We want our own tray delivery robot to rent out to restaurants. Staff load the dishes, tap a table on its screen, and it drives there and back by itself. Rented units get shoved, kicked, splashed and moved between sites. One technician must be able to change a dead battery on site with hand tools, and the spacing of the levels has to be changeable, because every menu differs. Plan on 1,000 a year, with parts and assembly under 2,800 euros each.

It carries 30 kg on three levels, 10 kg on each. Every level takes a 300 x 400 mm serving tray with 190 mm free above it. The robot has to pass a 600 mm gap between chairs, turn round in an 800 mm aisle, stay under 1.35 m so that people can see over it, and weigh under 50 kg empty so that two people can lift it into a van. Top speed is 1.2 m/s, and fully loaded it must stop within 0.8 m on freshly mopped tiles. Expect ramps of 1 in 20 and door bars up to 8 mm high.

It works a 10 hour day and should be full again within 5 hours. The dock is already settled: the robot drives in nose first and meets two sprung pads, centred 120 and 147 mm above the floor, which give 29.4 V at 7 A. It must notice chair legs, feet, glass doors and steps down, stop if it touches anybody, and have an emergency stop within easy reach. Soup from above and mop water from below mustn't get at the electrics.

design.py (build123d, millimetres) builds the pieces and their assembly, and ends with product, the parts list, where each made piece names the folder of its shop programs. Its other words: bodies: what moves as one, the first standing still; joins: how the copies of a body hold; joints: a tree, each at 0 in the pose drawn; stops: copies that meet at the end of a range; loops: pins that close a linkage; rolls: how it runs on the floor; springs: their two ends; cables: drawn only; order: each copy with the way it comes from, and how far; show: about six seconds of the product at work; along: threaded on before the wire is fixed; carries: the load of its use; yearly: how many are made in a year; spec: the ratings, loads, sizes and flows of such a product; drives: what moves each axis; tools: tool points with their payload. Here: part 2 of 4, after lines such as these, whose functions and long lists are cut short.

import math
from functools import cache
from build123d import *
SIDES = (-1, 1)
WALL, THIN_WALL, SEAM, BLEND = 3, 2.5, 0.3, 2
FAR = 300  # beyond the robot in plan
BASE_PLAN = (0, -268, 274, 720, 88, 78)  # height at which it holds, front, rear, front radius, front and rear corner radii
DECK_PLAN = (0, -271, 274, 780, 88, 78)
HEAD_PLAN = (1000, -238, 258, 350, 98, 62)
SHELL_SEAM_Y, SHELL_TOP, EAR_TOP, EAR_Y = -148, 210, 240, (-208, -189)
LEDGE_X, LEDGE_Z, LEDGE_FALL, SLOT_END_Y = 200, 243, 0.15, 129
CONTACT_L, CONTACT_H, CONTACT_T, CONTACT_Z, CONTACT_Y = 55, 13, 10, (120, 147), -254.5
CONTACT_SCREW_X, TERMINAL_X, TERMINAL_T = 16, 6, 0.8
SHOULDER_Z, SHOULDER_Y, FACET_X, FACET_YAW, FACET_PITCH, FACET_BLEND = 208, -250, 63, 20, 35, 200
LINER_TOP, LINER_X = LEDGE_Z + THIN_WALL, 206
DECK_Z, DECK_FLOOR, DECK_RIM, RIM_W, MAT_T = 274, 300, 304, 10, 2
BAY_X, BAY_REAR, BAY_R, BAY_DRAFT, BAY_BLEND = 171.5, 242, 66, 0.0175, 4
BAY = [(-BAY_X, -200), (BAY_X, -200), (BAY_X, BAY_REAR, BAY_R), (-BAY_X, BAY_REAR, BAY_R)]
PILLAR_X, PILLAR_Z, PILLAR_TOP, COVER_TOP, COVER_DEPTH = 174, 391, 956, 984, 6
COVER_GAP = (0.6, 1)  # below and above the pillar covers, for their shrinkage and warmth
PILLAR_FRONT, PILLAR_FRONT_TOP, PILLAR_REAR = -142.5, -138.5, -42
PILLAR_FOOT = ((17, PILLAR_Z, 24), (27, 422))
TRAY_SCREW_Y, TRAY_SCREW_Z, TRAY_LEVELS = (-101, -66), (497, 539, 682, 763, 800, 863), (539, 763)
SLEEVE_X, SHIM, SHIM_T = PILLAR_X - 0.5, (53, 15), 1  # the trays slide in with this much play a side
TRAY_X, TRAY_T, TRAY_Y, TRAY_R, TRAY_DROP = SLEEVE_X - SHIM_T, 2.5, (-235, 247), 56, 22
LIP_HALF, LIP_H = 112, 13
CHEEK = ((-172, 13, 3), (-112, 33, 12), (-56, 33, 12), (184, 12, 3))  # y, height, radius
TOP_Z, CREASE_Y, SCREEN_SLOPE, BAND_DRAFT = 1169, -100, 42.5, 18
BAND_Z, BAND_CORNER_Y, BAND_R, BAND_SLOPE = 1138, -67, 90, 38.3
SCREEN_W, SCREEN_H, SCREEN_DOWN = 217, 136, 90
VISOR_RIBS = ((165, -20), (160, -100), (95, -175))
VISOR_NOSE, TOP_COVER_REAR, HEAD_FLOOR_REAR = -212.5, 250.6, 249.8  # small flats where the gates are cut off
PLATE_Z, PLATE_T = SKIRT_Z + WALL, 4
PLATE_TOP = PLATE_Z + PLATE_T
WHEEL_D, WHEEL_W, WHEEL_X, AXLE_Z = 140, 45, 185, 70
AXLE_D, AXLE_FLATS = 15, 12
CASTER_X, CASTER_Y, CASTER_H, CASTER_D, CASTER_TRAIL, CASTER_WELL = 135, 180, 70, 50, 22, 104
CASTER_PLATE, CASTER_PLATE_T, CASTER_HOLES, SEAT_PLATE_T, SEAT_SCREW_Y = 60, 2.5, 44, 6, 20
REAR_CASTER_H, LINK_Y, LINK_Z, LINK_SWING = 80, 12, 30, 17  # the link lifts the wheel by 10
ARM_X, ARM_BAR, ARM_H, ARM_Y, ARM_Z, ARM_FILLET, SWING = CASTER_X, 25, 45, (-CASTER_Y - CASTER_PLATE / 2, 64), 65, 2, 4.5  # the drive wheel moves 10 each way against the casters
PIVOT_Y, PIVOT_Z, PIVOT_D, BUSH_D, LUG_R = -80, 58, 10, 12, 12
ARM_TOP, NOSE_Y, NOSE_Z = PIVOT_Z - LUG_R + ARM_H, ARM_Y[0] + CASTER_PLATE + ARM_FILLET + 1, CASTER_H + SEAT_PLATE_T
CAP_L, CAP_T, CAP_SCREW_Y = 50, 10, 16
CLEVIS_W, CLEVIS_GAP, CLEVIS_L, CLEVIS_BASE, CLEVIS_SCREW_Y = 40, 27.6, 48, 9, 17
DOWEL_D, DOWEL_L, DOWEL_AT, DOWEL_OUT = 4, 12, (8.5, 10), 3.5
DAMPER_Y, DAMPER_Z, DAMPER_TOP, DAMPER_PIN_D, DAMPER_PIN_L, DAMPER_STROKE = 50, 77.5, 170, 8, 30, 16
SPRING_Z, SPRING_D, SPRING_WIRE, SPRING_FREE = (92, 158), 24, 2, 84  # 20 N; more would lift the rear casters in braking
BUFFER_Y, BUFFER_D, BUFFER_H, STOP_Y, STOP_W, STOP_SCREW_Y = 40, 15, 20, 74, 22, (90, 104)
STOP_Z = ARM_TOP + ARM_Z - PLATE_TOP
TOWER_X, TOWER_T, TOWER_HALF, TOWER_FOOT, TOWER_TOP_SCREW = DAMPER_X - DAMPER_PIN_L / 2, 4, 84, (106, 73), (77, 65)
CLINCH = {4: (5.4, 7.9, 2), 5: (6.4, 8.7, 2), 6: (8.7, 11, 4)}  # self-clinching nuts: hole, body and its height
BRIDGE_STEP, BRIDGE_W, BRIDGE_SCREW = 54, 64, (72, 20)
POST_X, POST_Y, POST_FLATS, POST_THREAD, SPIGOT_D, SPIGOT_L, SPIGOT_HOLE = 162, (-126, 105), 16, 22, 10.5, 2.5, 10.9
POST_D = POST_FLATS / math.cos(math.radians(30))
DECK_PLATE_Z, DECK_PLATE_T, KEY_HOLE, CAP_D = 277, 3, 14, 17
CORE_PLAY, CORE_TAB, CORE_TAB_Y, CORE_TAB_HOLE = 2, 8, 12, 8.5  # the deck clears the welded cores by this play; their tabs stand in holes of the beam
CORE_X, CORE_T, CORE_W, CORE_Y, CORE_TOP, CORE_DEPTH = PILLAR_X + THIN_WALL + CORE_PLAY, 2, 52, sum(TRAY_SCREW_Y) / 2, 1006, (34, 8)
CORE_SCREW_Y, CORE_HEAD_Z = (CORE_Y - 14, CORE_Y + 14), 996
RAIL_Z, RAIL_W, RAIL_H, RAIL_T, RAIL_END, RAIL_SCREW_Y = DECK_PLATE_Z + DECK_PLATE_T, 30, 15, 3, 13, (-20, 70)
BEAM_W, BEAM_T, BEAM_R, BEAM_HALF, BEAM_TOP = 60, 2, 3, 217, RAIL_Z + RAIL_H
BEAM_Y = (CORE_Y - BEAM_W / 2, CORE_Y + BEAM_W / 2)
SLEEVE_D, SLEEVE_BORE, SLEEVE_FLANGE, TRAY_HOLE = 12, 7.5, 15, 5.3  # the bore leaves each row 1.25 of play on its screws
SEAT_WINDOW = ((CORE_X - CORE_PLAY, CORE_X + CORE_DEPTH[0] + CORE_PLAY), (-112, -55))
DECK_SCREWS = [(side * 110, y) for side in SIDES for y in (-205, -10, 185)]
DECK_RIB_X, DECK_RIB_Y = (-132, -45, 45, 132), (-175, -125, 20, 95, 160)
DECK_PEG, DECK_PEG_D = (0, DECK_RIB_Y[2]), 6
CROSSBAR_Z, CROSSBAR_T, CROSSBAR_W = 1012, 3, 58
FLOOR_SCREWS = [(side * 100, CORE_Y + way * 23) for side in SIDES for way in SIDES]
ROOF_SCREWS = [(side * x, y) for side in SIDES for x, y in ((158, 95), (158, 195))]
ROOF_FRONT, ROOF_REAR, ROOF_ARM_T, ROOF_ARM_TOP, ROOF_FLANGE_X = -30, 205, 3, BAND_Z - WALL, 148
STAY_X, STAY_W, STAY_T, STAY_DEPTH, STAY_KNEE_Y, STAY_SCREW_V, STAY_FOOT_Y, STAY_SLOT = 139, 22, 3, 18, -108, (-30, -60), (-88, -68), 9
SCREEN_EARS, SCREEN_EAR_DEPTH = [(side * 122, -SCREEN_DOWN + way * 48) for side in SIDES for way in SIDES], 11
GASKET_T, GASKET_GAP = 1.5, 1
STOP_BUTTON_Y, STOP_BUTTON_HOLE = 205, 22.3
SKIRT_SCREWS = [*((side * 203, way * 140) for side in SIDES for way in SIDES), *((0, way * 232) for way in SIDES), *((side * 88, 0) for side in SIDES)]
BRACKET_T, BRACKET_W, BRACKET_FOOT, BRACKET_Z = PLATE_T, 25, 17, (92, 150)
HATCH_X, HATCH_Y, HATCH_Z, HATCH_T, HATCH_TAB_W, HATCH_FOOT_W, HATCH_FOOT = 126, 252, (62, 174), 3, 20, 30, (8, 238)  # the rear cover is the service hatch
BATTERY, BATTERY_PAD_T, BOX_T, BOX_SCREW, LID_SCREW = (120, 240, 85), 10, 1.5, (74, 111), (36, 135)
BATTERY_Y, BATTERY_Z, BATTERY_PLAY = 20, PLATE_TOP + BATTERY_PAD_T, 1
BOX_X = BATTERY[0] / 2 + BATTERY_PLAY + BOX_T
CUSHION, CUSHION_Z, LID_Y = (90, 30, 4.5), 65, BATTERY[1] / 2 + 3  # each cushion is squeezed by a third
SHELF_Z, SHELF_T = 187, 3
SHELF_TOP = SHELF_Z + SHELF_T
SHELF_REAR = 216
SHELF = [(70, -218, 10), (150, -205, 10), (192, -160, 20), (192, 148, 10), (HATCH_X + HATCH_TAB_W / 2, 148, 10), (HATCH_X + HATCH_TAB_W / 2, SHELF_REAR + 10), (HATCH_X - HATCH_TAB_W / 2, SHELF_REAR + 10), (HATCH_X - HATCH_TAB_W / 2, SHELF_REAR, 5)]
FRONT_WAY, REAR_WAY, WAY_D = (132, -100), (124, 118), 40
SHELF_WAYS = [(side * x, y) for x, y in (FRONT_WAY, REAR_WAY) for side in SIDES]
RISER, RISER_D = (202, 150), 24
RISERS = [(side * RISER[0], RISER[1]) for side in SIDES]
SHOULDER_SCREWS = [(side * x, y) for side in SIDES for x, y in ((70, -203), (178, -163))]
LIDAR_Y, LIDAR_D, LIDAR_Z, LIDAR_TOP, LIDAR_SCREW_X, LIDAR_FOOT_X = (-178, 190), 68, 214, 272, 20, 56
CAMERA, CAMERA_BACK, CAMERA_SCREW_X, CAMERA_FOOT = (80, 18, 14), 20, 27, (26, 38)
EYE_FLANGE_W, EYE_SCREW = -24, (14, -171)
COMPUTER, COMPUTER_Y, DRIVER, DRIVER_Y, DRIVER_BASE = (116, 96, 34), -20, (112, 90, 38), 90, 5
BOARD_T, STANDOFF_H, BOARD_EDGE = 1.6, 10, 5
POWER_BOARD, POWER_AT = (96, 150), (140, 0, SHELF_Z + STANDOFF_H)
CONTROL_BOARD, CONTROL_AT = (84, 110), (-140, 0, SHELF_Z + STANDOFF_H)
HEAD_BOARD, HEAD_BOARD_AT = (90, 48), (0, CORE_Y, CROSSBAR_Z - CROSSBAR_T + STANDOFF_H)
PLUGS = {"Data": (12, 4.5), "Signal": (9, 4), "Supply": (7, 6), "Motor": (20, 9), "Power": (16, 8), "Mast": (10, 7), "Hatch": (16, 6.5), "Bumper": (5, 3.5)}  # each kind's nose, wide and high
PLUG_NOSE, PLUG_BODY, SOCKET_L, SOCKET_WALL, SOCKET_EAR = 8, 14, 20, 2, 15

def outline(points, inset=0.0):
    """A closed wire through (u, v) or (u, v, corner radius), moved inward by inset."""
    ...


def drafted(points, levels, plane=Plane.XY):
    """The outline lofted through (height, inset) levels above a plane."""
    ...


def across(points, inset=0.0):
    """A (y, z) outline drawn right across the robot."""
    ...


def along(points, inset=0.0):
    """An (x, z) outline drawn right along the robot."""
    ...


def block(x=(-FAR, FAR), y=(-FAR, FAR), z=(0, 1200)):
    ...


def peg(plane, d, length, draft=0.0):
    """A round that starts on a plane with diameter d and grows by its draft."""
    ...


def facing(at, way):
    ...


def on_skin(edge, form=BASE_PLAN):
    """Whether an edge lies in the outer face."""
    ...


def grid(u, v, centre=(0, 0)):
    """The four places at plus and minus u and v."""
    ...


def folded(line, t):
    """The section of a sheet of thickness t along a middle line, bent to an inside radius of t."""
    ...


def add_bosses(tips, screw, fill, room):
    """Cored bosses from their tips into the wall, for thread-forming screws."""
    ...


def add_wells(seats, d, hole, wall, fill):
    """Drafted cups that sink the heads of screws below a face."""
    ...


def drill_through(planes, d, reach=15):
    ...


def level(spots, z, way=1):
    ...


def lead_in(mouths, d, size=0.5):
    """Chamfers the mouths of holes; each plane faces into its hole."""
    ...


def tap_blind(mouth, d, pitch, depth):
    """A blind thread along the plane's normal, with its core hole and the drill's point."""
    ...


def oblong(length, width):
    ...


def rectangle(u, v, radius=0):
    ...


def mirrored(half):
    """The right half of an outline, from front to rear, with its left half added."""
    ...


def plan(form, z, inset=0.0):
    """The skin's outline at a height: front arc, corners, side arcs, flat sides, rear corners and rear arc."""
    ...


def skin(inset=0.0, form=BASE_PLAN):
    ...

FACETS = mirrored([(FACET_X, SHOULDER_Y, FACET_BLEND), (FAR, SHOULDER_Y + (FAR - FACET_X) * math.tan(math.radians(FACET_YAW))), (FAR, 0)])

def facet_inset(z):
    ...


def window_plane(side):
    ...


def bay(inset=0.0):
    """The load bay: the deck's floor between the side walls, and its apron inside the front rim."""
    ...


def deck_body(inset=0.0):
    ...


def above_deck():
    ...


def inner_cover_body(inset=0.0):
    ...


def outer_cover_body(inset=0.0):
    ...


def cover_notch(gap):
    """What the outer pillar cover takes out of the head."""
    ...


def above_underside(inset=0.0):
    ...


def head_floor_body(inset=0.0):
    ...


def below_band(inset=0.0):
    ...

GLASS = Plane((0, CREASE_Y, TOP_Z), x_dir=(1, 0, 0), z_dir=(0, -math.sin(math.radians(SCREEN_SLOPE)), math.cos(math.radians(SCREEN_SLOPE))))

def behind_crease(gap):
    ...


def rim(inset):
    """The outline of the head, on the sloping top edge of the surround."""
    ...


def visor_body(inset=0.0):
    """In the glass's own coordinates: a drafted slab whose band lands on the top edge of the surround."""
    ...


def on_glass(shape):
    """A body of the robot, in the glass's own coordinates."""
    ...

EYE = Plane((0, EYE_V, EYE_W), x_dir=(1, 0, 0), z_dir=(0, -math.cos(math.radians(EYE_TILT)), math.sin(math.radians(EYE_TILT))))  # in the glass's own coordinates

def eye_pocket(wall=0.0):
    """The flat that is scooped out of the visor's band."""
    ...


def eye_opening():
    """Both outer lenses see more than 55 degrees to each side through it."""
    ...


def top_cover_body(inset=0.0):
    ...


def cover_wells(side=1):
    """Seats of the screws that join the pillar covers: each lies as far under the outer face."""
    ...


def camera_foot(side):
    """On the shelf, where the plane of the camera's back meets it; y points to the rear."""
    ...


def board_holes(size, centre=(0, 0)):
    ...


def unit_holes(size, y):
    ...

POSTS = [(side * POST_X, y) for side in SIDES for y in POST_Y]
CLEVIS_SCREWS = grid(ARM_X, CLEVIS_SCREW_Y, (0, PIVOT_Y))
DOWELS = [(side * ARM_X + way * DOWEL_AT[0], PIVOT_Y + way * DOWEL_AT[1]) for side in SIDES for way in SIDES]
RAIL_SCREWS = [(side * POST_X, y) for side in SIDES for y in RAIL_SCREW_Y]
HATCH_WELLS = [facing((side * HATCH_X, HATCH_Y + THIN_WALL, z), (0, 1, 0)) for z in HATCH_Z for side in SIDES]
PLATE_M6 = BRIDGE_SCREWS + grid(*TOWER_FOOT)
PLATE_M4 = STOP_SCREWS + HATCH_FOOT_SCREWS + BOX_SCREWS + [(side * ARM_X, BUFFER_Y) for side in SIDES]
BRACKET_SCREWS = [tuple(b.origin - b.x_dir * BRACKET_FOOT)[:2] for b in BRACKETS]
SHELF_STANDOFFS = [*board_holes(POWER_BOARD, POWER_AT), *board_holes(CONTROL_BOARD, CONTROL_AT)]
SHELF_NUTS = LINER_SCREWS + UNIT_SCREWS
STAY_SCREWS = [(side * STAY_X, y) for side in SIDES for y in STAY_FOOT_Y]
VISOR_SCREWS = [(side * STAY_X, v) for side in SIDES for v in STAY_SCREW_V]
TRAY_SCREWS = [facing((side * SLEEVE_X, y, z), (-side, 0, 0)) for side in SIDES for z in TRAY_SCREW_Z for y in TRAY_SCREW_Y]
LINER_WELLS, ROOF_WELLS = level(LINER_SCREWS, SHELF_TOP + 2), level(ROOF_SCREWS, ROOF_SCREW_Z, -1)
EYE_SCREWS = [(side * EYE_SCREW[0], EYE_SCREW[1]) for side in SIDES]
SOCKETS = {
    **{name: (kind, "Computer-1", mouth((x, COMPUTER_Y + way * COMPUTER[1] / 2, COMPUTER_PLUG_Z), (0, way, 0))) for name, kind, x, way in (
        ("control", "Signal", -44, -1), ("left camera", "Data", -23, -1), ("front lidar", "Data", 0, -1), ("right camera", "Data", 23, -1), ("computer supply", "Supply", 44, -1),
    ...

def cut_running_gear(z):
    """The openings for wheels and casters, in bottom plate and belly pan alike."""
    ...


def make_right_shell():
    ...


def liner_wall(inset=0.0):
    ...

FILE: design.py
def make_slot_liner():
    with BuildPart() as liner:
        add(block((-LINER_X, LINER_X), (-FAR, SLOT_END_Y - 1), (LEDGE_Z, LINER_TOP)))
        add(drafted([*FACETS[:2], (FAR, FAR), (-FAR, FAR), *FACETS[-2:]], [(z, facet_inset(LEDGE_Z) + 2) for z in (200, 300)]), mode=Mode.INTERSECT)
        add(liner_wall())
        for spots, d, high in (([(0, LIDAR_Y[0])], LIDAR_D + 4, 1.5), (POSTS, POST_D + 2.5, 4)):  # collars keep spills off the electrics
            add([peg(foot, d + 4, high, -1) for foot in level(spots, LINER_TOP)])
            add([peg(foot, d, 10, 1) for foot in level(spots, LEDGE_Z)], mode=Mode.SUBTRACT)
        for side in SIDES:  # lips that back the side shells
            add(drafted(rectangle(sorted(side * (LEDGE_X - x) for x in (0.2, 2)), (SHELL_SEAM_Y + 6, SLOT_END_Y - 8)), [(LEDGE_Z - 5, 0.3), (LEDGE_Z, 0)]))
        drill_through(level(SHOULDER_SCREWS, LEDGE_Z), 3.4)
        add_wells(LINER_WELLS, 10, 5, 2, block(z=(0, LINER_TOP - 1)))
    return liner.part


def make_deck():
    with BuildPart() as deck:
        add(deck_body() - deck_body(WALL))
        add(block(z=(DECK_Z, 500)), mode=Mode.INTERSECT)
        outer = deck.edges().filter_by(lambda e: on_skin(e, DECK_PLAN) and e.bounding_box().min.Z > DECK_RIM - 1)
        fillet(outer.filter_by(lambda e: e.center().Z < DECK_RIM + 1 or e.center().Y > PILLAR_FOOT[1][0]), BLEND)
        wall_top = deck.faces().filter_by(GeomType.PLANE).filter_by(lambda f: f.center().Y > PILLAR_FOOT[1][0] and 0.9 < f.normal_at().Z < 0.99).sort_by(SortBy.AREA)[-1]
        fillet(wall_top.edges().filter_by(lambda e: bay().distance_to(e @ 0.5) < 0.01), BAY_BLEND)
        for side in SIDES:  # the pillar's bevel runs on down to the floor
            corner = lambda z, x, y: Vector(side * (BAY_X + (z - DECK_FLOOR) * BAY_DRAFT + x), PILLAR_FRONT + (z - DECK_RIM) * (PILLAR_FRONT_TOP - PILLAR_FRONT) / (PILLAR_Z - DECK_RIM) + y, z)
            add(Solid.make_loft([Wire.make_polygon([corner(z, -1, -1), corner(z, 4, -1), corner(z, -1, 4)]) for z in (DECK_RIM + 0.5, PILLAR_Z + 1)], ruled=True), mode=Mode.SUBTRACT)
        for side in SIDES:  # for the pillar's core and cables
            add(drafted(rectangle(sorted(side * x for x in SEAT_WINDOW[0]), SEAT_WINDOW[1], 2), [(PILLAR_Z - 5, 0), (PILLAR_Z + 1, 0)]), mode=Mode.SUBTRACT)
        ribs = [rectangle((x - 1, x + 1), (DECK_RIB_Y[0] - 45, DECK_RIB_Y[-1] + 60)) for x in DECK_RIB_X]
        ribs += [rectangle((DECK_RIB_X[0], DECK_RIB_X[-1]), (y - 1, y + 1)) for y in DECK_RIB_Y]
        over_beam = drafted(rectangle((-FAR, FAR), BEAM_Y), [(RAIL_Z - 1, -2), (BEAM_TOP + 0.3, -1.5)])
        add([drafted(rib, [(RAIL_Z, 0.35), (DECK_FLOOR - 2, 0.1)]) - over_beam for rib in ribs])  # they stand on the deck plate
        add(peg(Plane((*DECK_PEG, DECK_Z)), DECK_PEG_D, DECK_FLOOR - 1 - DECK_Z, 0.6))  # centres the deck on its plate
        add_bosses(level(DECK_SCREWS, RAIL_Z), 3.5, block(z=(0, DECK_FLOOR - 1)), block(z=(0, DECK_FLOOR - THIN_WALL)))
        drill_through(level(POSTS, DECK_FLOOR), KEY_HOLE, 4)  # over the screws that free the mast; capped, under the mat
        drill_through(level(POSTS, DECK_FLOOR), CAP_D + 0.4, 1)
    return deck.part


def make_mat():
    with BuildPart() as mat:
        with BuildSketch():
            add(Face(plan(DECK_PLAN, DECK_RIM, RIM_W + 1)).moved(Pos(0, 0, -DECK_RIM)))
            add(Face(outline(rectangle((-FAR, FAR), (PILLAR_FRONT - 1, FAR)))), mode=Mode.SUBTRACT)
            add(Face(outline(BAY, 1)))
        extrude(amount=MAT_T)
    return mat.part


@cache
def make_right_inner_cover():
    with BuildPart() as cover:
        add(inner_cover_body() - inner_cover_body(THIN_WALL))
        add(skin(COVER_DEPTH) & above_deck() & block(z=(0, PILLAR_TOP - COVER_GAP[1])), mode=Mode.INTERSECT)
        add_wells(cover_wells(), 6.5, 3.4, 2, inner_cover_body(1))
        drill_through([seat for seat in TRAY_SCREWS if seat.origin.X > 0], SLEEVE_D - 0.08, 4)
    return cover.part


@cache
def make_right_outer_cover():
    with BuildPart() as cover:
        add(outer_cover_body() - outer_cover_body(THIN_WALL))
        add(skin(COVER_DEPTH), mode=Mode.SUBTRACT)
        add(above_deck() & cover_notch(-COVER_GAP[1]), mode=Mode.INTERSECT)
        add(skin(THIN_WALL) & block(z=(PILLAR_TOP - COVER_GAP[1], 1100)), mode=Mode.SUBTRACT)
        add_bosses([seat.offset(-2).reverse() for seat in cover_wells()], 2.9, skin(1), skin(2))
    return cover.part


def make_head_floor():
    with BuildPart() as floor:
        add(head_floor_body() - head_floor_body(WALL))
        add(skin(WALL + SEAM, HEAD_PLAN) & block(y=(-FAR, HEAD_FLOOR_REAR), z=(PILLAR_TOP + SEAM, 1150)), mode=Mode.INTERSECT)
        add_bosses(level(FLOOR_SCREWS, CROSSBAR_Z - CROSSBAR_T, -1), 3.5, head_floor_body(1), head_floor_body(THIN_WALL))
        add_wells(ROOF_WELLS, 8, 4.5, THIN_WALL, head_floor_body(1))
    return floor.part


def make_head_surround():
    with BuildPart() as surround:
        add(skin(0, HEAD_PLAN) - skin(WALL, HEAD_PLAN))
        add(above_underside() & below_band(), mode=Mode.INTERSECT)
        add(cover_notch(SEAM), mode=Mode.SUBTRACT)
        add(skin(1, HEAD_PLAN) & block(y=(ROOF_FRONT, FAR), z=(BAND_Z - WALL, BAND_Z)))  # the web under the top cover
        drill_through(level(ROOF_SCREWS, BAND_Z), 5)
        drill_through(level([(0, STOP_BUTTON_Y)], BAND_Z), 50)
    return surround.part


def visor_ribs():
    """They reach down inside the surround's rim and centre the visor on it."""
    edge, ribs = on_glass(rim(WALL + SEAM)), []
    for u, v in VISOR_RIBS:
        near = edge.closest_points((u, v, -35))[0]
        along_rim = edge.tangent_at(near)
        inward = Vector(along_rim.Y, -along_rim.X).normalized()
        inward *= math.copysign(1, inward.dot(Vector(u, v) - near))
        for side in SIDES:
            foot = Plane((side * near.X, near.Y, near.Z), x_dir=(side * inward.X, inward.Y, 0), z_dir=(0, 0, 1))
            ribs.append(drafted(rectangle((-0.3, 6), (-0.95, 0.95)), [(-4, 0.33), (30, 0)], foot) & visor_body(1))
    return ribs


def make_visor():
    with BuildPart() as visor:
        add(visor_body())
        fillet(visor.edges().group_by(Axis.Z)[-1].sort_by(SortBy.LENGTH)[-1], BLEND)
        add(visor_body(WALL), mode=Mode.SUBTRACT)
        add(on_glass(below_band()), mode=Mode.SUBTRACT)  # it seats on the surround
        add(on_glass(behind_crease(0)), mode=Mode.SUBTRACT)
        add(block(y=(-FAR, VISOR_NOSE), z=(-60, 0)), mode=Mode.SUBTRACT)
        with Locations((0, -SCREEN_DOWN)):
            Box(SCREEN_W + 1, SCREEN_H + 1, 20, mode=Mode.SUBTRACT)
        add(eye_pocket(THIN_WALL) & visor_body(1))
        add(eye_pocket() + eye_opening(), mode=Mode.SUBTRACT)
        add(visor_ribs())
        add_bosses(level(EYE_SCREWS, EYE_FLANGE_W), 3.5, block(z=(-40, -1)), block(z=(-40, -THIN_WALL)))
        add_bosses(level(SCREEN_EARS, -SCREEN_EAR_DEPTH), 2.9, block(z=(-40, -1)), block(z=(-40, -1.8)))
        add_bosses(level(VISOR_SCREWS, -STAY_DEPTH), 3.5, block(z=(-40, -1)), block(z=(-40, -THIN_WALL)))
    return visor.part


def make_top_cover():
    with BuildPart() as cover:
        add(top_cover_body())
        fillet(cover.edges().group_by(Axis.Z)[-1], BLEND)
        add(top_cover_body(WALL), mode=Mode.SUBTRACT)
        add(behind_crease(SEAM), mode=Mode.INTERSECT)
        add(below_band(), mode=Mode.SUBTRACT)
        add(block(y=(TOP_COVER_REAR, FAR)), mode=Mode.SUBTRACT)
        drill_through(level([(0, STOP_BUTTON_Y)], TOP_Z), STOP_BUTTON_HOLE)
        add_bosses(level(ROOF_SCREWS, BAND_Z), 3.5, block(z=(0, TOP_Z - 1)), block(z=(0, TOP_Z - WALL)))
    return cover.part


def left_hand(piece):
    with BuildPart() as left:
        add(piece)
        mirror(about=Plane.YZ, mode=Mode.REPLACE)
    return left.part


def make_left_shell():
    return left_hand(make_right_shell())


def make_left_inner_cover():
    return left_hand(make_right_inner_cover())


def make_left_outer_cover():
    return left_hand(make_right_outer_cover())


def make_tray():
    t, bend = TRAY_T, 2 * TRAY_T
    cheek = [(CHEEK[0][0], -1), *CHEEK, (CHEEK[-1][0], -1)]
    with BuildPart() as tray:
        with BuildSketch(Plane.XZ):
            add(folded([(-TRAY_X + t / 2, 40), (-TRAY_X + t / 2, t / 2), (TRAY_X - t / 2, t / 2), (TRAY_X - t / 2, 40)], t))
        extrude(amount=FAR, both=True)
        add(across(cheek), mode=Mode.INTERSECT)
        with BuildSketch():
            with Locations((0, sum(TRAY_Y) / 2)):
                RectangleRounded(2 * (TRAY_X - bend), TRAY_Y[1] - TRAY_Y[0] - 2 * bend, TRAY_R)
        extrude(amount=t)
        lips = folded([(TRAY_Y[0] + t / 2, 40), (TRAY_Y[0] + t / 2, t / 2), (TRAY_Y[1] - t / 2, t / 2), (TRAY_Y[1] - t / 2, 40)], t)
        add(Solid.extrude(lips.moved(Plane.YZ.offset(-FAR).location), (2 * FAR, 0, 0)) & along([(-LIP_HALF, -1), (LIP_HALF, -1), (LIP_HALF, LIP_H, 6), (-LIP_HALF, LIP_H, 6)]))
        drill_through([facing((0, y, TRAY_DROP), (1, 0, 0)) for y in TRAY_SCREW_Y], TRAY_HOLE, FAR)  # close, so that the shanks keep it level
    return tray.part


def make_tray_shim():
    """Drops over a cheek's two started screws; one of 0.5 or 1.5 takes its place where the mast is narrow or wide."""
    with BuildPart() as shim:
        with BuildSketch():
            RectangleRounded(*SHIM, 3)
            with Locations(*[(y - CORE_Y, -SHIM[1] / 2) for y in TRAY_SCREW_Y]):
                SlotCenterToCenter(SHIM[1], TRAY_HOLE, rotation=90, mode=Mode.SUBTRACT)
        extrude(amount=SHIM_T)
    return shim.part


def make_charging_contact():
    with BuildPart() as contact:
        with BuildSketch():
            SlotOverall(CONTACT_L, CONTACT_H)
        extrude(amount=CONTACT_T)
        chamfer(contact.edges().group_by(Axis.Z)[-1], 1.5)
        for mouth in level([(k * CONTACT_SCREW_X, 0) for k in (-1, 0, 1)], 0):  # the middle one takes the lead
            tap_blind(mouth, 3, 0.5, 6.5)
    return contact.part


# ---------------------------------------------------------------- frame

def make_bottom_plate():
    with BuildPart() as plate:
        extrude(Face(plan(BASE_PLAN, PLATE_Z, 13)), PLATE_T, dir=(0, 0, 1))
        middle = PLATE_Z + PLATE_T / 2
        cut_running_gear(middle)
        drill_through(level(POSTS, middle), SPIGOT_HOLE)
        drill_through(level(DOWELS, middle), DOWEL_D + 0.1)
        drill_through(level(CLEVIS_SCREWS, middle), 6.6)
        drill_through(level(BRACKET_SCREWS, middle), 5.2)
        drill_through(level(PLATE_M6, middle), CLINCH[6][0])
        drill_through(level(PLATE_M4 + SKIRT_SCREWS, middle), 4)
    return plate.part


def make_caster_bridge():
    """Spans a rear caster's well, with a foot on each side."""
    low, high, end = PLATE_TOP + PLATE_T / 2, REAR_CASTER_H + PLATE_T / 2, BRIDGE_SCREW[0] + 10
    with BuildPart() as bridge:
        with BuildSketch(Plane.XZ):
            add(folded([(-end, low), (-BRIDGE_STEP, low), (-BRIDGE_STEP, high), (BRIDGE_STEP, high), (BRIDGE_STEP, low), (end, low)], PLATE_T))
        extrude(amount=BRIDGE_W / 2, both=True)
        fillet(bridge.edges().filter_by(Axis.Z).filter_by(lambda e: abs(e.center().X) > end - 1), 4)
        drill_through(level(grid(*BRIDGE_SCREW), low), 7)
        drill_through(level(grid(CASTER_HOLES / 2, CASTER_HOLES / 2), high), CLINCH[6][0])
    return bridge.part


SUNK_HEAD_D = 13.44  # ISO 10642 M6


def make_caster_seat():
    """Takes a front caster under the swing arm's nose."""
    with BuildPart() as seat:
        Box(CASTER_PLATE, CASTER_PLATE, SEAT_PLATE_T, align=(Align.CENTER, Align.CENTER, Align.MIN))
        drill_through(level(grid(CASTER_HOLES / 2, CASTER_HOLES / 2), 0), 6)
        mouths = level([(0, way * SEAT_SCREW_Y) for way in SIDES], 0)
        drill_through(mouths, 6.6)
        lead_in(mouths, 6.6, (SUNK_HEAD_D - 6.6) / 2)
    return seat.part


def make_tower():
    """Carries a damper's upper eye and one side of the shelf; alike on both sides."""
    x = TOWER_X - TOWER_T / 2
    with BuildPart() as tower:
        with BuildSketch(Plane.XZ):
            add(folded([(TOWER_FOOT[0] + 8, PLATE_TOP + TOWER_T / 2), (x, PLATE_TOP + TOWER_T / 2), (x, SHELF_Z - TOWER_T / 2), (TOWER_TOP_SCREW[0] - 10, SHELF_Z - TOWER_T / 2)], TOWER_T))
        extrude(amount=TOWER_HALF, both=True)
        with BuildSketch(Plane.YZ.offset(x)):  # for the lower damper pin and the motor's lead
            with Locations((0, DAMPER_Z + 2)), GridLocations(DAMPER_Y, 1, 3, 1):
                SlotOverall(56, 26, rotation=90)
        extrude(amount=TOWER_T, both=True, mode=Mode.SUBTRACT)
        drill_through([facing((x, way * DAMPER_Y, DAMPER_TOP), (1, 0, 0)) for way in SIDES], 6.2, 3)
        drill_through(level([(TOWER_FOOT[0], way * TOWER_FOOT[1]) for way in SIDES], PLATE_TOP), 7)
        drill_through(level([(TOWER_TOP_SCREW[0], way * TOWER_TOP_SCREW[1]) for way in SIDES], SHELF_Z), 4)
    return tower.part


def make_swing_arm():
    """A rocker: the front caster under its nose, the pivot in a lug, and the motor's shaft in a slot."""
    lug = [(PIVOT_Y - LUG_R, ARM_Z, ARM_FILLET), (PIVOT_Y - LUG_R, PIVOT_Z - LUG_R), (PIVOT_Y + LUG_R, PIVOT_Z - LUG_R), (PIVOT_Y + LUG_R, ARM_Z, ARM_FILLET)]
    with BuildPart() as arm:
        with BuildSketch(Plane.YZ):
            add(Face(outline([(ARM_Y[0], NOSE_Z), (NOSE_Y, NOSE_Z, ARM_FILLET), (NOSE_Y, ARM_Z), *lug, (ARM_Y[1], ARM_Z), (ARM_Y[1], ARM_TOP), (ARM_Y[0], ARM_TOP)])))
        extrude(amount=ARM_BAR / 2, both=True)
        add(block(y=(-AXLE_D / 2 - 0.05, AXLE_D / 2 + 0.05), z=(0, AXLE_Z + AXLE_FLATS / 2)), mode=Mode.SUBTRACT)
        chamfer(arm.edges().filter_by(Axis.X).filter_by(lambda e: abs(e.center().Y) < AXLE_D).group_by(Axis.Z)[0], 0.8)
        drill_through([facing((0, PIVOT_Y, PIVOT_Z), (1, 0, 0))], BUSH_D)
        lead_in([facing((side * ARM_BAR / 2, PIVOT_Y, PIVOT_Z), (-side, 0, 0)) for side in SIDES], BUSH_D)
        drill_through([facing((0, DAMPER_Y, DAMPER_Z), (1, 0, 0))], 6)
        drill_through(level([(0, y) for way in SIDES for y in (way * CAP_SCREW_Y, way * SEAT_SCREW_Y - CASTER_Y)], DAMPER_Z), 6)
    return arm.part


def make_axle_cap():
    """Bears on the shaft's lower flat and stands 1 clear of the arm, so that its screws squeeze."""
    with BuildPart() as cap:
        Box(ARM_BAR, CAP_L, CAP_T, align=(Align.CENTER, Align.CENTER, Align.MAX))
        drill_through(level([(0, way * CAP_SCREW_Y) for way in SIDES], 0), 6.6)
    return cap.part


CLEVIS = mirrored([(CLEVIS_W / 2, PLATE_TOP, 1), (CLEVIS_W / 2, PIVOT_Z + 13, 2), (CLEVIS_GAP / 2, PIVOT_Z + 13, 3), (CLEVIS_GAP / 2, PLATE_TOP + CLEVIS_BASE, 3)])


def make_clevis():
    with BuildPart() as clevis:
        with BuildSketch(Plane.XZ):
            add(Face(outline(CLEVIS)))
        extrude(amount=CLEVIS_L / 2, both=True)
        drill_through([facing((0, 0, PIVOT_Z), (1, 0, 0))], PIVOT_D, CLEVIS_W)
        lead_in([facing((side * CLEVIS_W / 2, 0, PIVOT_Z), (-side, 0, 0)) for side in SIDES], PIVOT_D)
        drill_through(level([(0, way * CLEVIS_SCREW_Y) for way in SIDES], PLATE_TOP), 6)
        dowels = level([(way * DOWEL_AT[0], way * DOWEL_AT[1]) for way in SIDES], PLATE_TOP)  # they set the wheel's toe
        drill_through(dowels, DOWEL_D)
        lead_in(dowels, DOWEL_D, 0.3)
    return clevis.part

def make_stop_bracket():
    t = BRACKET_T
    with BuildPart() as bracket:
        with BuildSketch(Plane.YZ):
            add(folded([(BUFFER_Y - 10, STOP_Z + t / 2), (STOP_Y, STOP_Z + t / 2), (STOP_Y, PLATE_TOP + t / 2), (STOP_SCREW_Y[1] + 9, PLATE_TOP + t / 2)], t))
        extrude(amount=STOP_W / 2, both=True)
        drill_through(level([(0, BUFFER_Y)], STOP_Z), 4)
        drill_through(level([(0, y) for y in STOP_SCREW_Y], PLATE_TOP), 4.8)
    return bracket.part


POST_L = DECK_PLATE_Z - PLATE_TOP


def make_post():
    """Hexagon bar for a spanner, with a spigot into each plate."""
    r, flat, corner = SPIGOT_D / 2, POST_FLATS / 2 - 0.5, POST_FLATS / 2 + 1.5
    end = [(r - 0.5, -SPIGOT_L), (r, 0.5 - SPIGOT_L), (r, 0), (flat, 0), (corner, 1)]
    with BuildPart() as post:
        with BuildSketch(Plane.XZ):
            Polygon((0, -SPIGOT_L), *end, *((x, POST_L - z) for x, z in end[::-1]), (0, POST_L + SPIGOT_L), align=None)
        revolve(axis=Axis.Z)
        with BuildSketch(Plane.XY.offset(-SPIGOT_L)):
            RegularPolygon(POST_FLATS / 2, 6, major_radius=False)
        extrude(amount=POST_L + 2 * SPIGOT_L, mode=Mode.INTERSECT)
        for tip in (facing((0, 0, -SPIGOT_L), (0, 0, 1)), facing((0, 0, POST_L + SPIGOT_L), (0, 0, -1))):
            tap_blind(tip, 8, 1.25, POST_THREAD)
    return post.part


def make_battery_pad():
    with BuildPart() as pad:
        with BuildSketch():
            RectangleRounded(BATTERY[0] - 4, BATTERY[1] - 4, 6)
        extrude(amount=BATTERY_PAD_T)
    return pad.part


def make_battery_box():
    x, top, foot = BOX_X - BOX_T / 2, BATTERY_Z + BATTERY[2] + BATTERY_PLAY + BOX_T / 2, PLATE_TOP + BOX_T / 2
    with BuildPart() as box:
        with BuildSketch(Plane.XZ):
            add(folded([(-BOX_SCREW[0] - 9, foot), (-x, foot), (-x, top), (x, top), (x, foot), (BOX_SCREW[0] + 9, foot)], BOX_T))
        extrude(amount=BATTERY[1] / 2, both=True)
        drill_through(level(grid(*BOX_SCREW), PLATE_TOP), 5.5)
    return box.part


def make_battery_lid():
    y, foot = LID_Y + BOX_T / 2, PLATE_TOP + BOX_T / 2
    with BuildPart() as lid:
        with BuildSketch(Plane.YZ):
            add(folded([(y, BATTERY_Z + 55), (y, foot), (LID_SCREW[1] + 9, foot)], BOX_T))
        extrude(amount=LID_SCREW[0] + 12, both=True)
        fillet(lid.edges().filter_by(Axis.Y).group_by(Axis.Z)[-1], 6)
        drill_through(level([(side * LID_SCREW[0], LID_SCREW[1]) for side in SIDES], PLATE_TOP), 4.8)
    return lid.part


def make_battery_cushion():
    with BuildPart() as cushion:
        with BuildSketch():
            RectangleRounded(*CUSHION[:2], 4)
        extrude(amount=CUSHION[2])
    return cushion.part


def make_shelf():
    with BuildPart() as shelf:
        extrude(Face(outline(mirrored(SHELF))).moved(Pos(0, 0, SHELF_Z)), SHELF_T, dir=(0, 0, 1))
        tab = folded([(SHELF_REAR + 10, SHELF_Z + SHELF_T / 2), (HATCH_Y - SHELF_T / 2, SHELF_Z + SHELF_T / 2), (HATCH_Y - SHELF_T / 2, HATCH_Z[1] - 10)], SHELF_T)
        add([Solid.extrude(tab.moved(Plane.YZ.offset(side * HATCH_X - HATCH_TAB_W / 2).location), (HATCH_TAB_W, 0, 0)) for side in SIDES])  # for the rear cover's upper screws
        drill_through(HATCH_WELLS[2:], CLINCH[4][0], 6)
        for spots, d in ((POSTS, 19.5), (SHELF_WAYS, WAY_D), (grid(*TOWER_TOP_SCREW), 5.5), (unit_holes(DRIVER, DRIVER_Y), 4.8), (SHELF_STANDOFFS, 4.2), (SHELF_NUTS, CLINCH[4][0])):
            drill_through(level(spots, SHELF_Z), d)
    return shelf.part


def make_lidar_bracket():
    t, x = 2, LIDAR_D / 2 + 8
    with BuildPart() as bracket:
        with BuildSketch(Plane.XZ):
            add(folded([(-LIDAR_FOOT_X - 8, SHELF_TOP + t / 2), (-x, SHELF_TOP + t / 2), (-x, LIDAR_Z - t / 2), (x, LIDAR_Z - t / 2), (x, SHELF_TOP + t / 2), (LIDAR_FOOT_X + 8, SHELF_TOP + t / 2)], t))
        extrude(amount=22, both=True)
        drill_through(level([(side * LIDAR_FOOT_X, 0) for side in SIDES], SHELF_TOP), 5.2)
        drill_through(level([(side * LIDAR_SCREW_X, 0) for side in SIDES], LIDAR_Z), 3.4)
    return bracket.part


def make_camera_bracket():
    t, pitch = 2, math.radians(FACET_PITCH)
    rise = (window_plane(1).offset(-CAMERA_BACK).origin - camera_foot(1).origin).length
    slope = Plane((0, 0, 0), x_dir=(1, 0, 0), z_dir=(0, -math.cos(pitch), math.sin(pitch)))
    knee = t / 2 / math.tan((math.pi / 2 - pitch) / 2)
    with BuildPart() as bracket:
        with BuildSketch(Plane.YZ):
            add(folded([(CAMERA_FOOT[1] + 7, t / 2), (knee, t / 2), (knee + (rise + 5) * math.sin(pitch), t / 2 + (rise + 5) * math.cos(pitch))], t))
        extrude(amount=CAMERA_SCREW_X + 7, both=True)
        for side in SIDES:  # the foot and the knee are narrow, so that a driver reaches the camera's screws
            add(drafted(rectangle(sorted((side * 14, side * 60)), (-20, rise - 8), 2), [(-60, 0), (1, 0)], slope), mode=Mode.SUBTRACT)
            add(block(sorted((side * 14, side * 60)), z=(-1, t + 1)), mode=Mode.SUBTRACT)
        drill_through([slope.shift_origin(slope.from_local_coords((side * CAMERA_SCREW_X, rise))) for side in SIDES], 3.4, 4)
        drill_through(level([(0, y) for y in CAMERA_FOOT], 0), 4.5, 3)
    return bracket.part


def make_eye_bracket():
    """Holds the floor camera behind its window; in the glass's own coordinates."""
    t = 2
    back = EYE.offset(-CAMERA_BACK - t / 2)
    top, knee = (back.from_local_coords((0, y)) for y in (6, (EYE_FLANGE_W - t / 2 - back.origin.Z) / back.y_dir.Z))
    with BuildPart() as bracket:
        with BuildSketch(Plane.YZ):
            add(folded([(top.Y, top.Z), (knee.Y, knee.Z), (EYE_SCREW[1] + 6, knee.Z)], t))
        extrude(amount=CAMERA_SCREW_X + 7, both=True)
        drill_through([back.shift_origin(back.from_local_coords((side * CAMERA_SCREW_X, 0))) for side in SIDES], 3.4, t)
        drill_through(level(EYE_SCREWS, knee.Z), 4.2, t)
    return bracket.part


def make_hatch_bracket():
    t = HATCH_T
    with BuildPart() as bracket:
        with BuildSketch(Plane.YZ):
            add(folded([(HATCH_FOOT[1] - 8, PLATE_TOP + t / 2), (HATCH_Y - t / 2, PLATE_TOP + t / 2), (HATCH_Y - t / 2, HATCH_Z[0] + 8)], t))
        extrude(amount=HATCH_FOOT_W / 2, both=True)
        drill_through([facing((0, HATCH_Y, HATCH_Z[0]), (0, 1, 0))], 4, 4)
        drill_through(level([(way * HATCH_FOOT[0], HATCH_FOOT[1]) for way in SIDES], PLATE_TOP), 4.8, 4)
    return bracket.part


def make_shell_bracket():
    t = BRACKET_T
    with BuildPart() as bracket:
        with BuildSketch(Plane.XZ):
            add(folded([(-BRACKET_FOOT - 8, PLATE_TOP + t / 2), (-t / 2, PLATE_TOP + t / 2), (-t / 2, BRACKET_Z[1] + 8)], t))
        extrude(amount=BRACKET_W / 2, both=True)
        drill_through([facing((0, 0, z), (1, 0, 0)) for z in BRACKET_Z], 4.5)
        drill_through(level([(-BRACKET_FOOT, 0)], PLATE_TOP), 4)
    return bracket.part


def make_deck_plate():
    with BuildPart() as plate:
        extrude(Face(plan(DECK_PLAN, DECK_PLATE_Z, 5)), DECK_PLATE_T, dir=(0, 0, 1))
        for spots, d in ((POSTS, SPIGOT_HOLE), (DECK_SCREWS + RAIL_SCREWS, 5), ([DECK_PEG], DECK_PEG_D + 0.5), (RISERS, RISER_D)):
            drill_through(level(spots, DECK_PLATE_Z), d)
    return plate.part


# The mast is one MIG weldment: a beam across the deck plate, a rail and a stub to the posts on each side, and the two cores

def make_mast_beam():
    with BuildPart() as beam:
        with BuildSketch(Plane.YZ):
            RectangleRounded(BEAM_W, RAIL_H, BEAM_R)
            RectangleRounded(BEAM_W - 2 * BEAM_T, RAIL_H - 2 * BEAM_T, BEAM_R - BEAM_T, mode=Mode.SUBTRACT)
        extrude(amount=BEAM_HALF, both=True)
        drill_through(level(grid(CORE_X + CORE_T / 2, CORE_TAB_Y), RAIL_H / 2), CORE_TAB_HOLE, BEAM_T + 1)
    return beam.part


RAIL_POST, STUB_POST, RAIL_TAPS = POST_Y[1] - BEAM_Y[1], BEAM_Y[0] - POST_Y[0], [y - BEAM_Y[1] for y in RAIL_SCREW_Y]


def mast_channel(post, taps=()):
    """Runs along x from the beam's side to a post."""
    with BuildPart() as channel:
        add(block((0, post + RAIL_END), (-RAIL_W / 2, RAIL_W / 2), (0, RAIL_H)))
        add(block(y=(RAIL_T - RAIL_W / 2, RAIL_W / 2 - RAIL_T), z=(RAIL_T, RAIL_H)), mode=Mode.SUBTRACT)
        for x, d in ((post, 9), *((x, 4) for x in taps)):
            drill_through(level([(x, 0)], 0), d)
    return channel.part


def make_mast_rail():
    return mast_channel(RAIL_POST, RAIL_TAPS)


def make_mast_stub():
    return mast_channel(STUB_POST)


def make_pillar_core():
    """A channel that opens outward and tapers with the pillar; its lead runs inside it."""
    t, y = CORE_T, (CORE_W - CORE_T) / 2
    with BuildPart() as core:
        with BuildSketch(Plane.XY.offset(BEAM_TOP)):
            add(folded([(CORE_DEPTH[0], -y), (t / 2, -y), (t / 2, y), (CORE_DEPTH[0], y)], t))
        extrude(amount=CORE_TOP - BEAM_TOP, dir=(0, 0, 1))
        add([block((0, t), (way * CORE_TAB_Y - CORE_TAB / 2, way * CORE_TAB_Y + CORE_TAB / 2), (BEAM_TOP - BEAM_T, BEAM_TOP)) for way in SIDES])  # they place it for welding
        add(along([(CORE_DEPTH[0], PILLAR_Z), (CORE_DEPTH[1], CORE_TOP), (FAR, CORE_TOP), (FAR, PILLAR_Z)]), mode=Mode.SUBTRACT)
        for rows, columns, d in (([CORE_HEAD_Z], CORE_SCREW_Y, 6.6), (TRAY_SCREW_Z, TRAY_SCREW_Y, CLINCH[5][0])):
            drill_through([facing((0, spot - CORE_Y, z), (1, 0, 0)) for z in rows for spot in columns], d, t)
    return core.part


def make_crossbar():
    t = CROSSBAR_T
    x, top = CORE_X - ROOF_ARM_T - t / 2, CROSSBAR_Z - t / 2
    with BuildPart() as bar:
        with BuildSketch(Plane.XZ.offset(-CORE_Y)):
            add(folded([(-x, CORE_HEAD_Z - 9), (-x, top), (x, top), (x, CORE_HEAD_Z - 9)], t))
        extrude(amount=CROSSBAR_W / 2, both=True)
        drill_through([facing((0, y, CORE_HEAD_Z), (1, 0, 0)) for y in CORE_SCREW_Y], CLINCH[6][0], FAR)
        for spots, d in ((FLOOR_SCREWS, 4.5), (board_holes(HEAD_BOARD, HEAD_BOARD_AT), 4.2), (STAY_SCREWS, CLINCH[4][0])):
            drill_through(level(spots, top), d, t)
    return bar.part


@cache
def make_right_roof_arm():
    """Carries the roof and a blow on its stop button into the pillar's core."""
    t, front, rear, foot = ROOF_ARM_T, CORE_Y - CROSSBAR_W / 2, CORE_Y + CROSSBAR_W / 2, CORE_HEAD_Z - 9
    knee = ROOF_ARM_TOP - 2 * t
    side = [(front, foot, 4), (rear, foot, 4), (rear, CORE_HEAD_Z, 8), (43, 1100, 40), (ROOF_REAR, 1108, 4), (ROOF_REAR, knee), (ROOF_FRONT, knee), (front, CROSSBAR_Z, 20)]
    with BuildPart() as arm:
        with BuildSketch(Plane.XZ):
            add(folded([(CORE_X - t / 2, foot), (CORE_X - t / 2, ROOF_ARM_TOP - t / 2), (ROOF_FLANGE_X, ROOF_ARM_TOP - t / 2)], t))
        extrude(amount=FAR, both=True)
        add(across(side) + block(y=(ROOF_FRONT, ROOF_REAR), z=(knee, BAND_Z)), mode=Mode.INTERSECT)
        drill_through([facing((CORE_X, y, CORE_HEAD_Z), (1, 0, 0)) for y in CORE_SCREW_Y], 6.6, 4)
        drill_through(level(ROOF_SCREWS, ROOF_ARM_TOP), 6, 4)
    return arm.part


def make_left_roof_arm():
    return left_hand(make_right_roof_arm())


def make_screen_stay():
    t = STAY_T
    knee = GLASS.to_local_coords(Vector(0, STAY_KNEE_Y, CROSSBAR_Z + t / 2))
    under = [tuple(GLASS.from_local_coords((0, v, -STAY_DEPTH - t / 2)))[1:] for v in (knee.Y, STAY_SCREW_V[0] + 8)]
    with BuildPart() as stay:
        with BuildSketch(Plane.YZ):
            add(folded([(STAY_FOOT_Y[1] + 10, CROSSBAR_Z + t / 2), (STAY_KNEE_Y, CROSSBAR_Z + t / 2), *under], t))
        extrude(amount=STAY_W / 2, both=True)
        with BuildSketch(Plane.XY.offset(CROSSBAR_Z)):  # slots let the visor settle on the surround
            with Locations(*[(0, y) for y in STAY_FOOT_Y]):
                SlotOverall(STAY_SLOT, 4.8, rotation=90)
        extrude(amount=t, mode=Mode.SUBTRACT)
        drill_through([facing(GLASS.from_local_coords((0, v, -STAY_DEPTH)), GLASS.z_dir) for v in STAY_SCREW_V], 4.5, 5)
    return stay.part


def make_screen_gasket():
    with BuildPart() as gasket:
        with BuildSketch():
            RectangleRounded(SCREEN_W + 14, SCREEN_H + 14, 3)
            RectangleRounded(SCREEN_W + 2, SCREEN_H + 2, 1, mode=Mode.SUBTRACT)
        extrude(amount=GASKET_T)
    return gasket.part


def bare_board(size):
    with BuildPart() as board:
        with BuildSketch():
            RectangleRounded(*size, 3)
            with Locations(*board_holes(size)):
                Circle(1.6, mode=Mode.SUBTRACT)
        extrude(amount=BOARD_T)
    return board.part


def make_power_board():
    return bare_board(POWER_BOARD)


def make_control_board():
    return bare_board(CONTROL_BOARD)


def make_head_board():
    return bare_board(HEAD_BOARD)


# ---------------------------------------------------------------- bought parts

def turned(profile, axis=Axis.Z):
    """A round part from its (radius, position) outline."""
    with BuildPart() as part:
        with BuildSketch(Plane.XZ if axis == Axis.Z else Plane.XY):
            add(Face(outline(profile if axis == Axis.Z else [(p[1], p[0], *p[2:]) for p in profile])))
        revolve(axis=axis)
    return part.part


def stepped(*steps, bore=0.0):
    """A round part along z from (diameter, from, to) steps."""
    with BuildPart() as part:
        for d, low, high in steps:
            add(peg(Plane.XY.offset(low), d, high - low))
        if bore:
            drill_through([Plane.XY], bore, 100)
    return part.part


def keyed(body, top, key, depth):
    with BuildPart() as screw:
        add(body)
        with BuildSketch(Plane.XY.offset(top)):
            RegularPolygon(key / 2, 6, major_radius=False)
        extrude(amount=-depth, mode=Mode.SUBTRACT)
    return screw.part


@cache
def make_screw(name):
    """ISO 4762 cap screws, also with a captive washer (ISO 10644), ISO 7380 button heads, ISO 10642 countersunk heads, and pan heads that form their own thread."""
    kind, size = name.split()
    d, length = map(float, size.lstrip("M").split("x"))
    if kind == "TAPPING":
        head, high = {2.9: (5.5, 2.4), 3.5: (6.6, 2.9)}[d]
        with BuildPart() as screw:
            add(turned([(0, -length), (0.1 * d, -length), (d / 2, 0.8 * d - length), (d / 2, 0), (head / 2, 0), (head / 2, high, 1.2), (0, high)]))
            with Locations((0, 0, high)):
                Box(d, 0.7, 2.6, mode=Mode.SUBTRACT)
                Box(0.7, d, 2.6, mode=Mode.SUBTRACT)
        return screw.part
    if kind == "ISO10644":
        with BuildPart() as screw:
            add(Pos(0, 0, 1) * make_screw(f"ISO4762 {size}"))
            add(peg(Plane.XY, 2 * d, 1))
        return screw.part
    if kind == "ISO10642":
        return keyed(turned([(0, -length), (0.4 * d, -length), (d / 2, 0.1 * d - length), (d / 2, (d - SUNK_HEAD_D) / 2), (SUNK_HEAD_D / 2, 0), (0, 0)]), 0, 4, 2.5)
    shank = [(0, -length), (0.4 * d, -length), (d / 2, 0.1 * d - length), (d / 2, 0)]
    if kind == "ISO4762":
        head, key = {3: (5.5, 2.5), 4: (7, 3), 5: (8.5, 4), 6: (10, 5), 8: (13, 6)}[d]
        return keyed(turned([*shank, (head / 2, 0), (head / 2, d, 0.1 * d), (0, d)]), d, key, 0.55 * d)
    head, key, high = *{4: (7.6, 2.5), 5: (9.5, 3), 6: (10.5, 4), 8: (14, 5)}[d], 0.55 * d
    return keyed(turned([*shank, (head / 2, 0), (head / 2, 0.25 * high), (0.28 * head, high, 0.2 * d), (0, high)]), high, key, 0.6 * high)


SHOULDER_THREAD = {PIVOT_D: (8, 1.25, 13), DAMPER_PIN_D: (6, 1, 11)}  # ISO 7379: thread, pitch and its length


def make_shoulder_screw(d, length):
    (thread, _, end), (head, high, key) = SHOULDER_THREAD[d], {10: (16, 7, 5), 8: (13, 5.5, 4)}[d]
    r, tip = (d - 0.03) / 2, -length - end
    return keyed(turned([(0, tip), (thread / 2 - 0.6, tip), (thread / 2, tip + 0.6), (thread / 2, -length), (r - 0.4, -length), (r, 0.4 - length), (r, 0), (head / 2, 0), (head / 2, high), (0, high)]), high, key, 3.3)


def make_pivot_bush():
    bore, r = (PIVOT_D + 0.04) / 2, (BUSH_D + 0.06) / 2
    return turned([(bore, -11), (r - 0.4, -11), (r, -10.2), (r, 0), (9, 0), (9, 1), (bore + 0.4, 1), (bore, 0.6)])


def make_dowel():
    r = DOWEL_D / 2
    return turned([(0, 0), (r - 0.4, 0), (r, 0.4), (r, DOWEL_L - 0.4), (r - 0.4, DOWEL_L), (0, DOWEL_L)])


def make_spacer_sleeve():
    """Pressed into the cover from behind, up to its flange, which stands on the core."""
    r, bore, flange, length = SLEEVE_D / 2, SLEEVE_BORE / 2, SLEEVE_FLANGE / 2, CORE_X - SLEEVE_X
    return turned([(bore, -length), (flange, -length), (flange, CORE_PLAY - length), (r, CORE_PLAY - length), (r, -0.5), (r - 0.5, 0), (bore, 0)])


def make_deck_cap():
    r = KEY_HOLE / 2
    return turned([(0, 0), (CAP_D / 2, 0), (CAP_D / 2, -1), (r, -1), (r, -WALL), (r + 0.6, -WALL), (r - 0.5, -WALL - 2.5), (r - 2, -WALL - 2.5), (r - 2, -1.5), (0, -1.5)])


def make_lock_nut(d):
    flats, body, high = {6: (10, 5.2, 7), 8: (13, 6.8, 9.2)}[d]
    with BuildPart() as nut:
        with BuildSketch():
            RegularPolygon(flats / 2, 6, major_radius=False)
        extrude(amount=body)
        add(peg(Plane.XY, 0.94 * flats, high))
        drill_through([Plane.XY], d)
    return nut.part


def make_thin_nut(d, flats, high):
    with BuildPart() as nut:
        with BuildSketch():
            RegularPolygon(flats / 2, 6, major_radius=False)
            Circle(d / 2, mode=Mode.SUBTRACT)
        extrude(amount=high)
    return nut.part


def make_clinch_nut(d):
    hole, body, high = CLINCH[d]
    return stepped((hole, -0.9, 0), (body, 0, high), bore=d)


def make_hub_stator():
    """Hollow shaft with two flats, and the wound core."""
    seat, end = ARM_X + ARM_BAR / 2 - WHEEL_X, ARM_X - ARM_BAR / 2 - 5 - WHEEL_X
    with BuildPart() as stator:
        add(turned([(4, end), (AXLE_D / 2, end), (AXLE_D / 2, seat), (10, seat), (10, -23), (AXLE_D / 2, -23), (AXLE_D / 2, -10.8), (10, -10.8), (10, -3), (30, -3), (30, -10), (51, -10), (51, 10), (30, 10), (30, 3), (10, 3),
                    (10, 10.8), (AXLE_D / 2, 10.8), (AXLE_D / 2, 20), (0, 20), (0, -6), (4, -6)], Axis.X))
        for way in SIDES:
            add(block((end, seat), z=sorted((way * AXLE_FLATS / 2, way * 10))), mode=Mode.SUBTRACT)
    return stator.part


def make_hub_rotor():
    """Magnet ring between two covers."""
    half = WHEEL_W / 2
    return turned([(8.5, -half), (24, -half), (28, -19), (60, -19), (60, 19), (28, 19), (24, half), (0, half), (0, 20.5), (13, 20.5), (13, 20), (16, 20), (16, 11), (20, 11), (22, 15), (51.6, 15), (51.6, -15), (22, -15), (20, -11), (16, -11), (16, -20), (13, -20), (13, -20.5), (8.5, -20.5)], Axis.X)


def make_hub_bearing():
    return turned([(AXLE_D / 2 + 0.03, -4.5), (16, -4.5), (16, 4.5), (AXLE_D / 2 + 0.03, 4.5)], Axis.X)  # 6002


def make_tyre():
    r, half = WHEEL_D / 2, WHEEL_W / 2
    grooves = [point for x in (-8, 8) for point in ((r, x - 1.5), (r - 2, x - 1), (r - 2, x + 1), (r, x + 1.5))]
    return turned([(60, -half), (r, -half, 7), *grooves, (r, half, 7), (60, half)], Axis.X)


def damper_eye(z):
    """A steel sleeve bonded into a rubber bush, which takes up what the two pins are out of line; drawn as one."""
    eye = facing((-DAMPER_PIN_L / 2 + 0.2, 0, z), (1, 0, 0))
    add(peg(eye, 12, DAMPER_PIN_L - 0.4))
    add(peg(facing((-6, 0, z), (1, 0, 0)), 17, 12))
    drill_through([eye], DAMPER_PIN_D + 0.05, 40)


PISTON_Z = 137


def make_damper_body():
    with BuildPart() as body:
        add(stepped((10, SPRING_Z[1], DAMPER_TOP), (SPRING_D + 2, SPRING_Z[1], SPRING_Z[1] + 2.5), (18, PISTON_Z - DAMPER_STROKE - 7, SPRING_Z[1])))
        add(stepped((12, PISTON_Z - DAMPER_STROKE - 3, PISTON_Z + DAMPER_STROKE + 3), (6.1, 100, PISTON_Z)), mode=Mode.SUBTRACT)
        damper_eye(DAMPER_TOP)
    return body.part


def make_damper_rod():
    with BuildPart() as rod:
        add(stepped((6, DAMPER_Z, PISTON_Z), (11.9, PISTON_Z - 3, PISTON_Z + 3), (SPRING_D + 2, SPRING_Z[0] - 2.5, SPRING_Z[0]), (SPRING_D - 2 * SPRING_WIRE - 1, SPRING_Z[0], SPRING_Z[0] + 3)))
        damper_eye(DAMPER_Z)
    return rod.part


def make_caster_plate():
    with BuildPart() as plate:
        with BuildSketch(Plane.XY.offset(CASTER_H)):
            RectangleRounded(CASTER_PLATE, CASTER_PLATE, 6)
            with GridLocations(CASTER_HOLES, CASTER_HOLES, 2, 2):
                Circle(3.4, mode=Mode.SUBTRACT)
        extrude(amount=-CASTER_PLATE_T)
        add(stepped((42, 62, CASTER_H - 1), (10, 56, 62), (18, 54, 56.9)))
    return plate.part


def make_sprung_caster_plate():
    return make_caster_plate()


LINK_PIN = facing((0, LINK_Y, LINK_Z), (1, 0, 0))


def make_sprung_caster_fork():
    """Its legs carry a cross tube with the link's torsion spring, which isn't drawn."""
    rise = REAR_CASTER_H - CASTER_H
    leg = [(13, 60 + rise), (-13, 60 + rise), (LINK_Y - 8, LINK_Z - 7, 5), (LINK_Y + 8, LINK_Z - 7, 5)]
    with BuildPart() as fork:
        add(stepped((42, 57 + rise, 61.95 + rise), bore=10.1))
        for side in SIDES:
            add(drafted(leg, [(side * 10.2, 0), (side * 12.5, 0)], Plane.YZ))
        add(peg(LINK_PIN.offset(-12.5), 14, 25))
        drill_through([LINK_PIN], 8.1)
    return fork.part


def make_sprung_caster_link():
    axle, run = facing((0, -CASTER_TRAIL, CASTER_D / 2), (1, 0, 0)), Vector(LINK_Y + CASTER_TRAIL, LINK_Z - CASTER_D / 2)
    with BuildPart() as link:
        for side in SIDES:
            with BuildSketch(Plane.YZ.offset(side * 12.7)):
                with Locations(Vector(LINK_Y, LINK_Z) - run / 2):
                    SlotCenterToCenter(run.length, 14, rotation=math.degrees(math.atan2(run.Y, run.X)))
            extrude(amount=side * 2.5)
        add([peg(pin.offset(-15.2), 8, 30.4) for pin in (LINK_PIN, axle)])
        add([peg(facing((side * 10, -CASTER_TRAIL, CASTER_D / 2), (side, 0, 0)), 12, 3) for side in SIDES])
    return link.part


def make_caster_fork():
    r = CASTER_D / 2
    leg = [(14, 60), (-14, 60), (-CASTER_TRAIL - 9, r + 2), (-CASTER_TRAIL - 6, r - 8, 5), (-CASTER_TRAIL + 8, r - 8, 5)]
    with BuildPart() as fork:
        add(stepped((42, 57, 61.95), bore=10.1))
        for side in SIDES:
            add(drafted(leg, [(side * 10, 0), (side * 12.5, 0)], Plane.YZ))
        add(peg(facing((-14, -CASTER_TRAIL, r), (1, 0, 0)), 8, 28))
    return fork.part


def make_caster_wheel():
    return turned([(4.05, -9.8), (8, -9.8), (8, -9), (CASTER_D / 2, -9, 4), (CASTER_D / 2, 9, 4), (8, 9), (8, 9.8), (4.05, 9.8)], Axis.X)


def make_sprung_caster_wheel():
    return make_caster_wheel()


def plug_nose(kind):
    """One corner is cut off as a key."""
    w, h = (size / 2 for size in PLUGS[kind])
    return [(-w, -h), (w, -h), (w, h - 1.5), (w - 1.5, h), (-w, h)]


def make_plug(kind):
    """A keyed plug with its latch; the contacts aren't drawn."""
    w, h = (size / 2 for size in PLUGS[kind])
    with BuildPart() as plug:
        add(drafted(plug_nose(kind), [(-PLUG_NOSE, 0.4), (0.6 - PLUG_NOSE, 0), (0, 0)]))
        add(drafted(rectangle((-w - 1.5, w + 1.5), (-h - 1.5, h + 1.5), 1), [(0, 0), (PLUG_BODY, 0)]))
        add(drafted([(-h, -6), (-h, -4), (-h - 0.6, -4)], [(-1.5, 0), (1.5, 0)], Plane.YZ))
    return plug.part


def socket_room(kind):
    h = PLUGS[kind][1] / 2
    return drafted(plug_nose(kind), [(-PLUG_NOSE - 0.3, -0.1), (-0.5, -0.1), (0, -0.6)]) + block((-1.7, 1.7), (-h - 0.8, 0), (-6.2, -3.95))


def cut_sockets(host, place):
    add([socket_room(kind).moved(place.inverse() * at.location) for kind, own, at in SOCKETS.values() if own == host], mode=Mode.SUBTRACT)


def make_socket(kind, ears=True):
    """The fixed half of a coupler between two leads."""
    w, h = (size / 2 + SOCKET_WALL for size in PLUGS[kind])
    with BuildPart() as socket:
        add(block((-w, w), (-h, h), (-SOCKET_L, 0)))
        if ears:
            flange = Plane((0, -h, -SOCKET_L / 2), x_dir=(1, 0, 0), z_dir=(0, 1, 0))
            add(drafted(oblong(2 * SOCKET_EAR + 9, 9), [(0, 0), (2, 0)], flange))
            drill_through([flange.shift_origin(flange.from_local_coords((side * SOCKET_EAR, 0))) for side in SIDES], 4.5, 3)
        add(socket_room(kind), mode=Mode.SUBTRACT)
    return socket.part
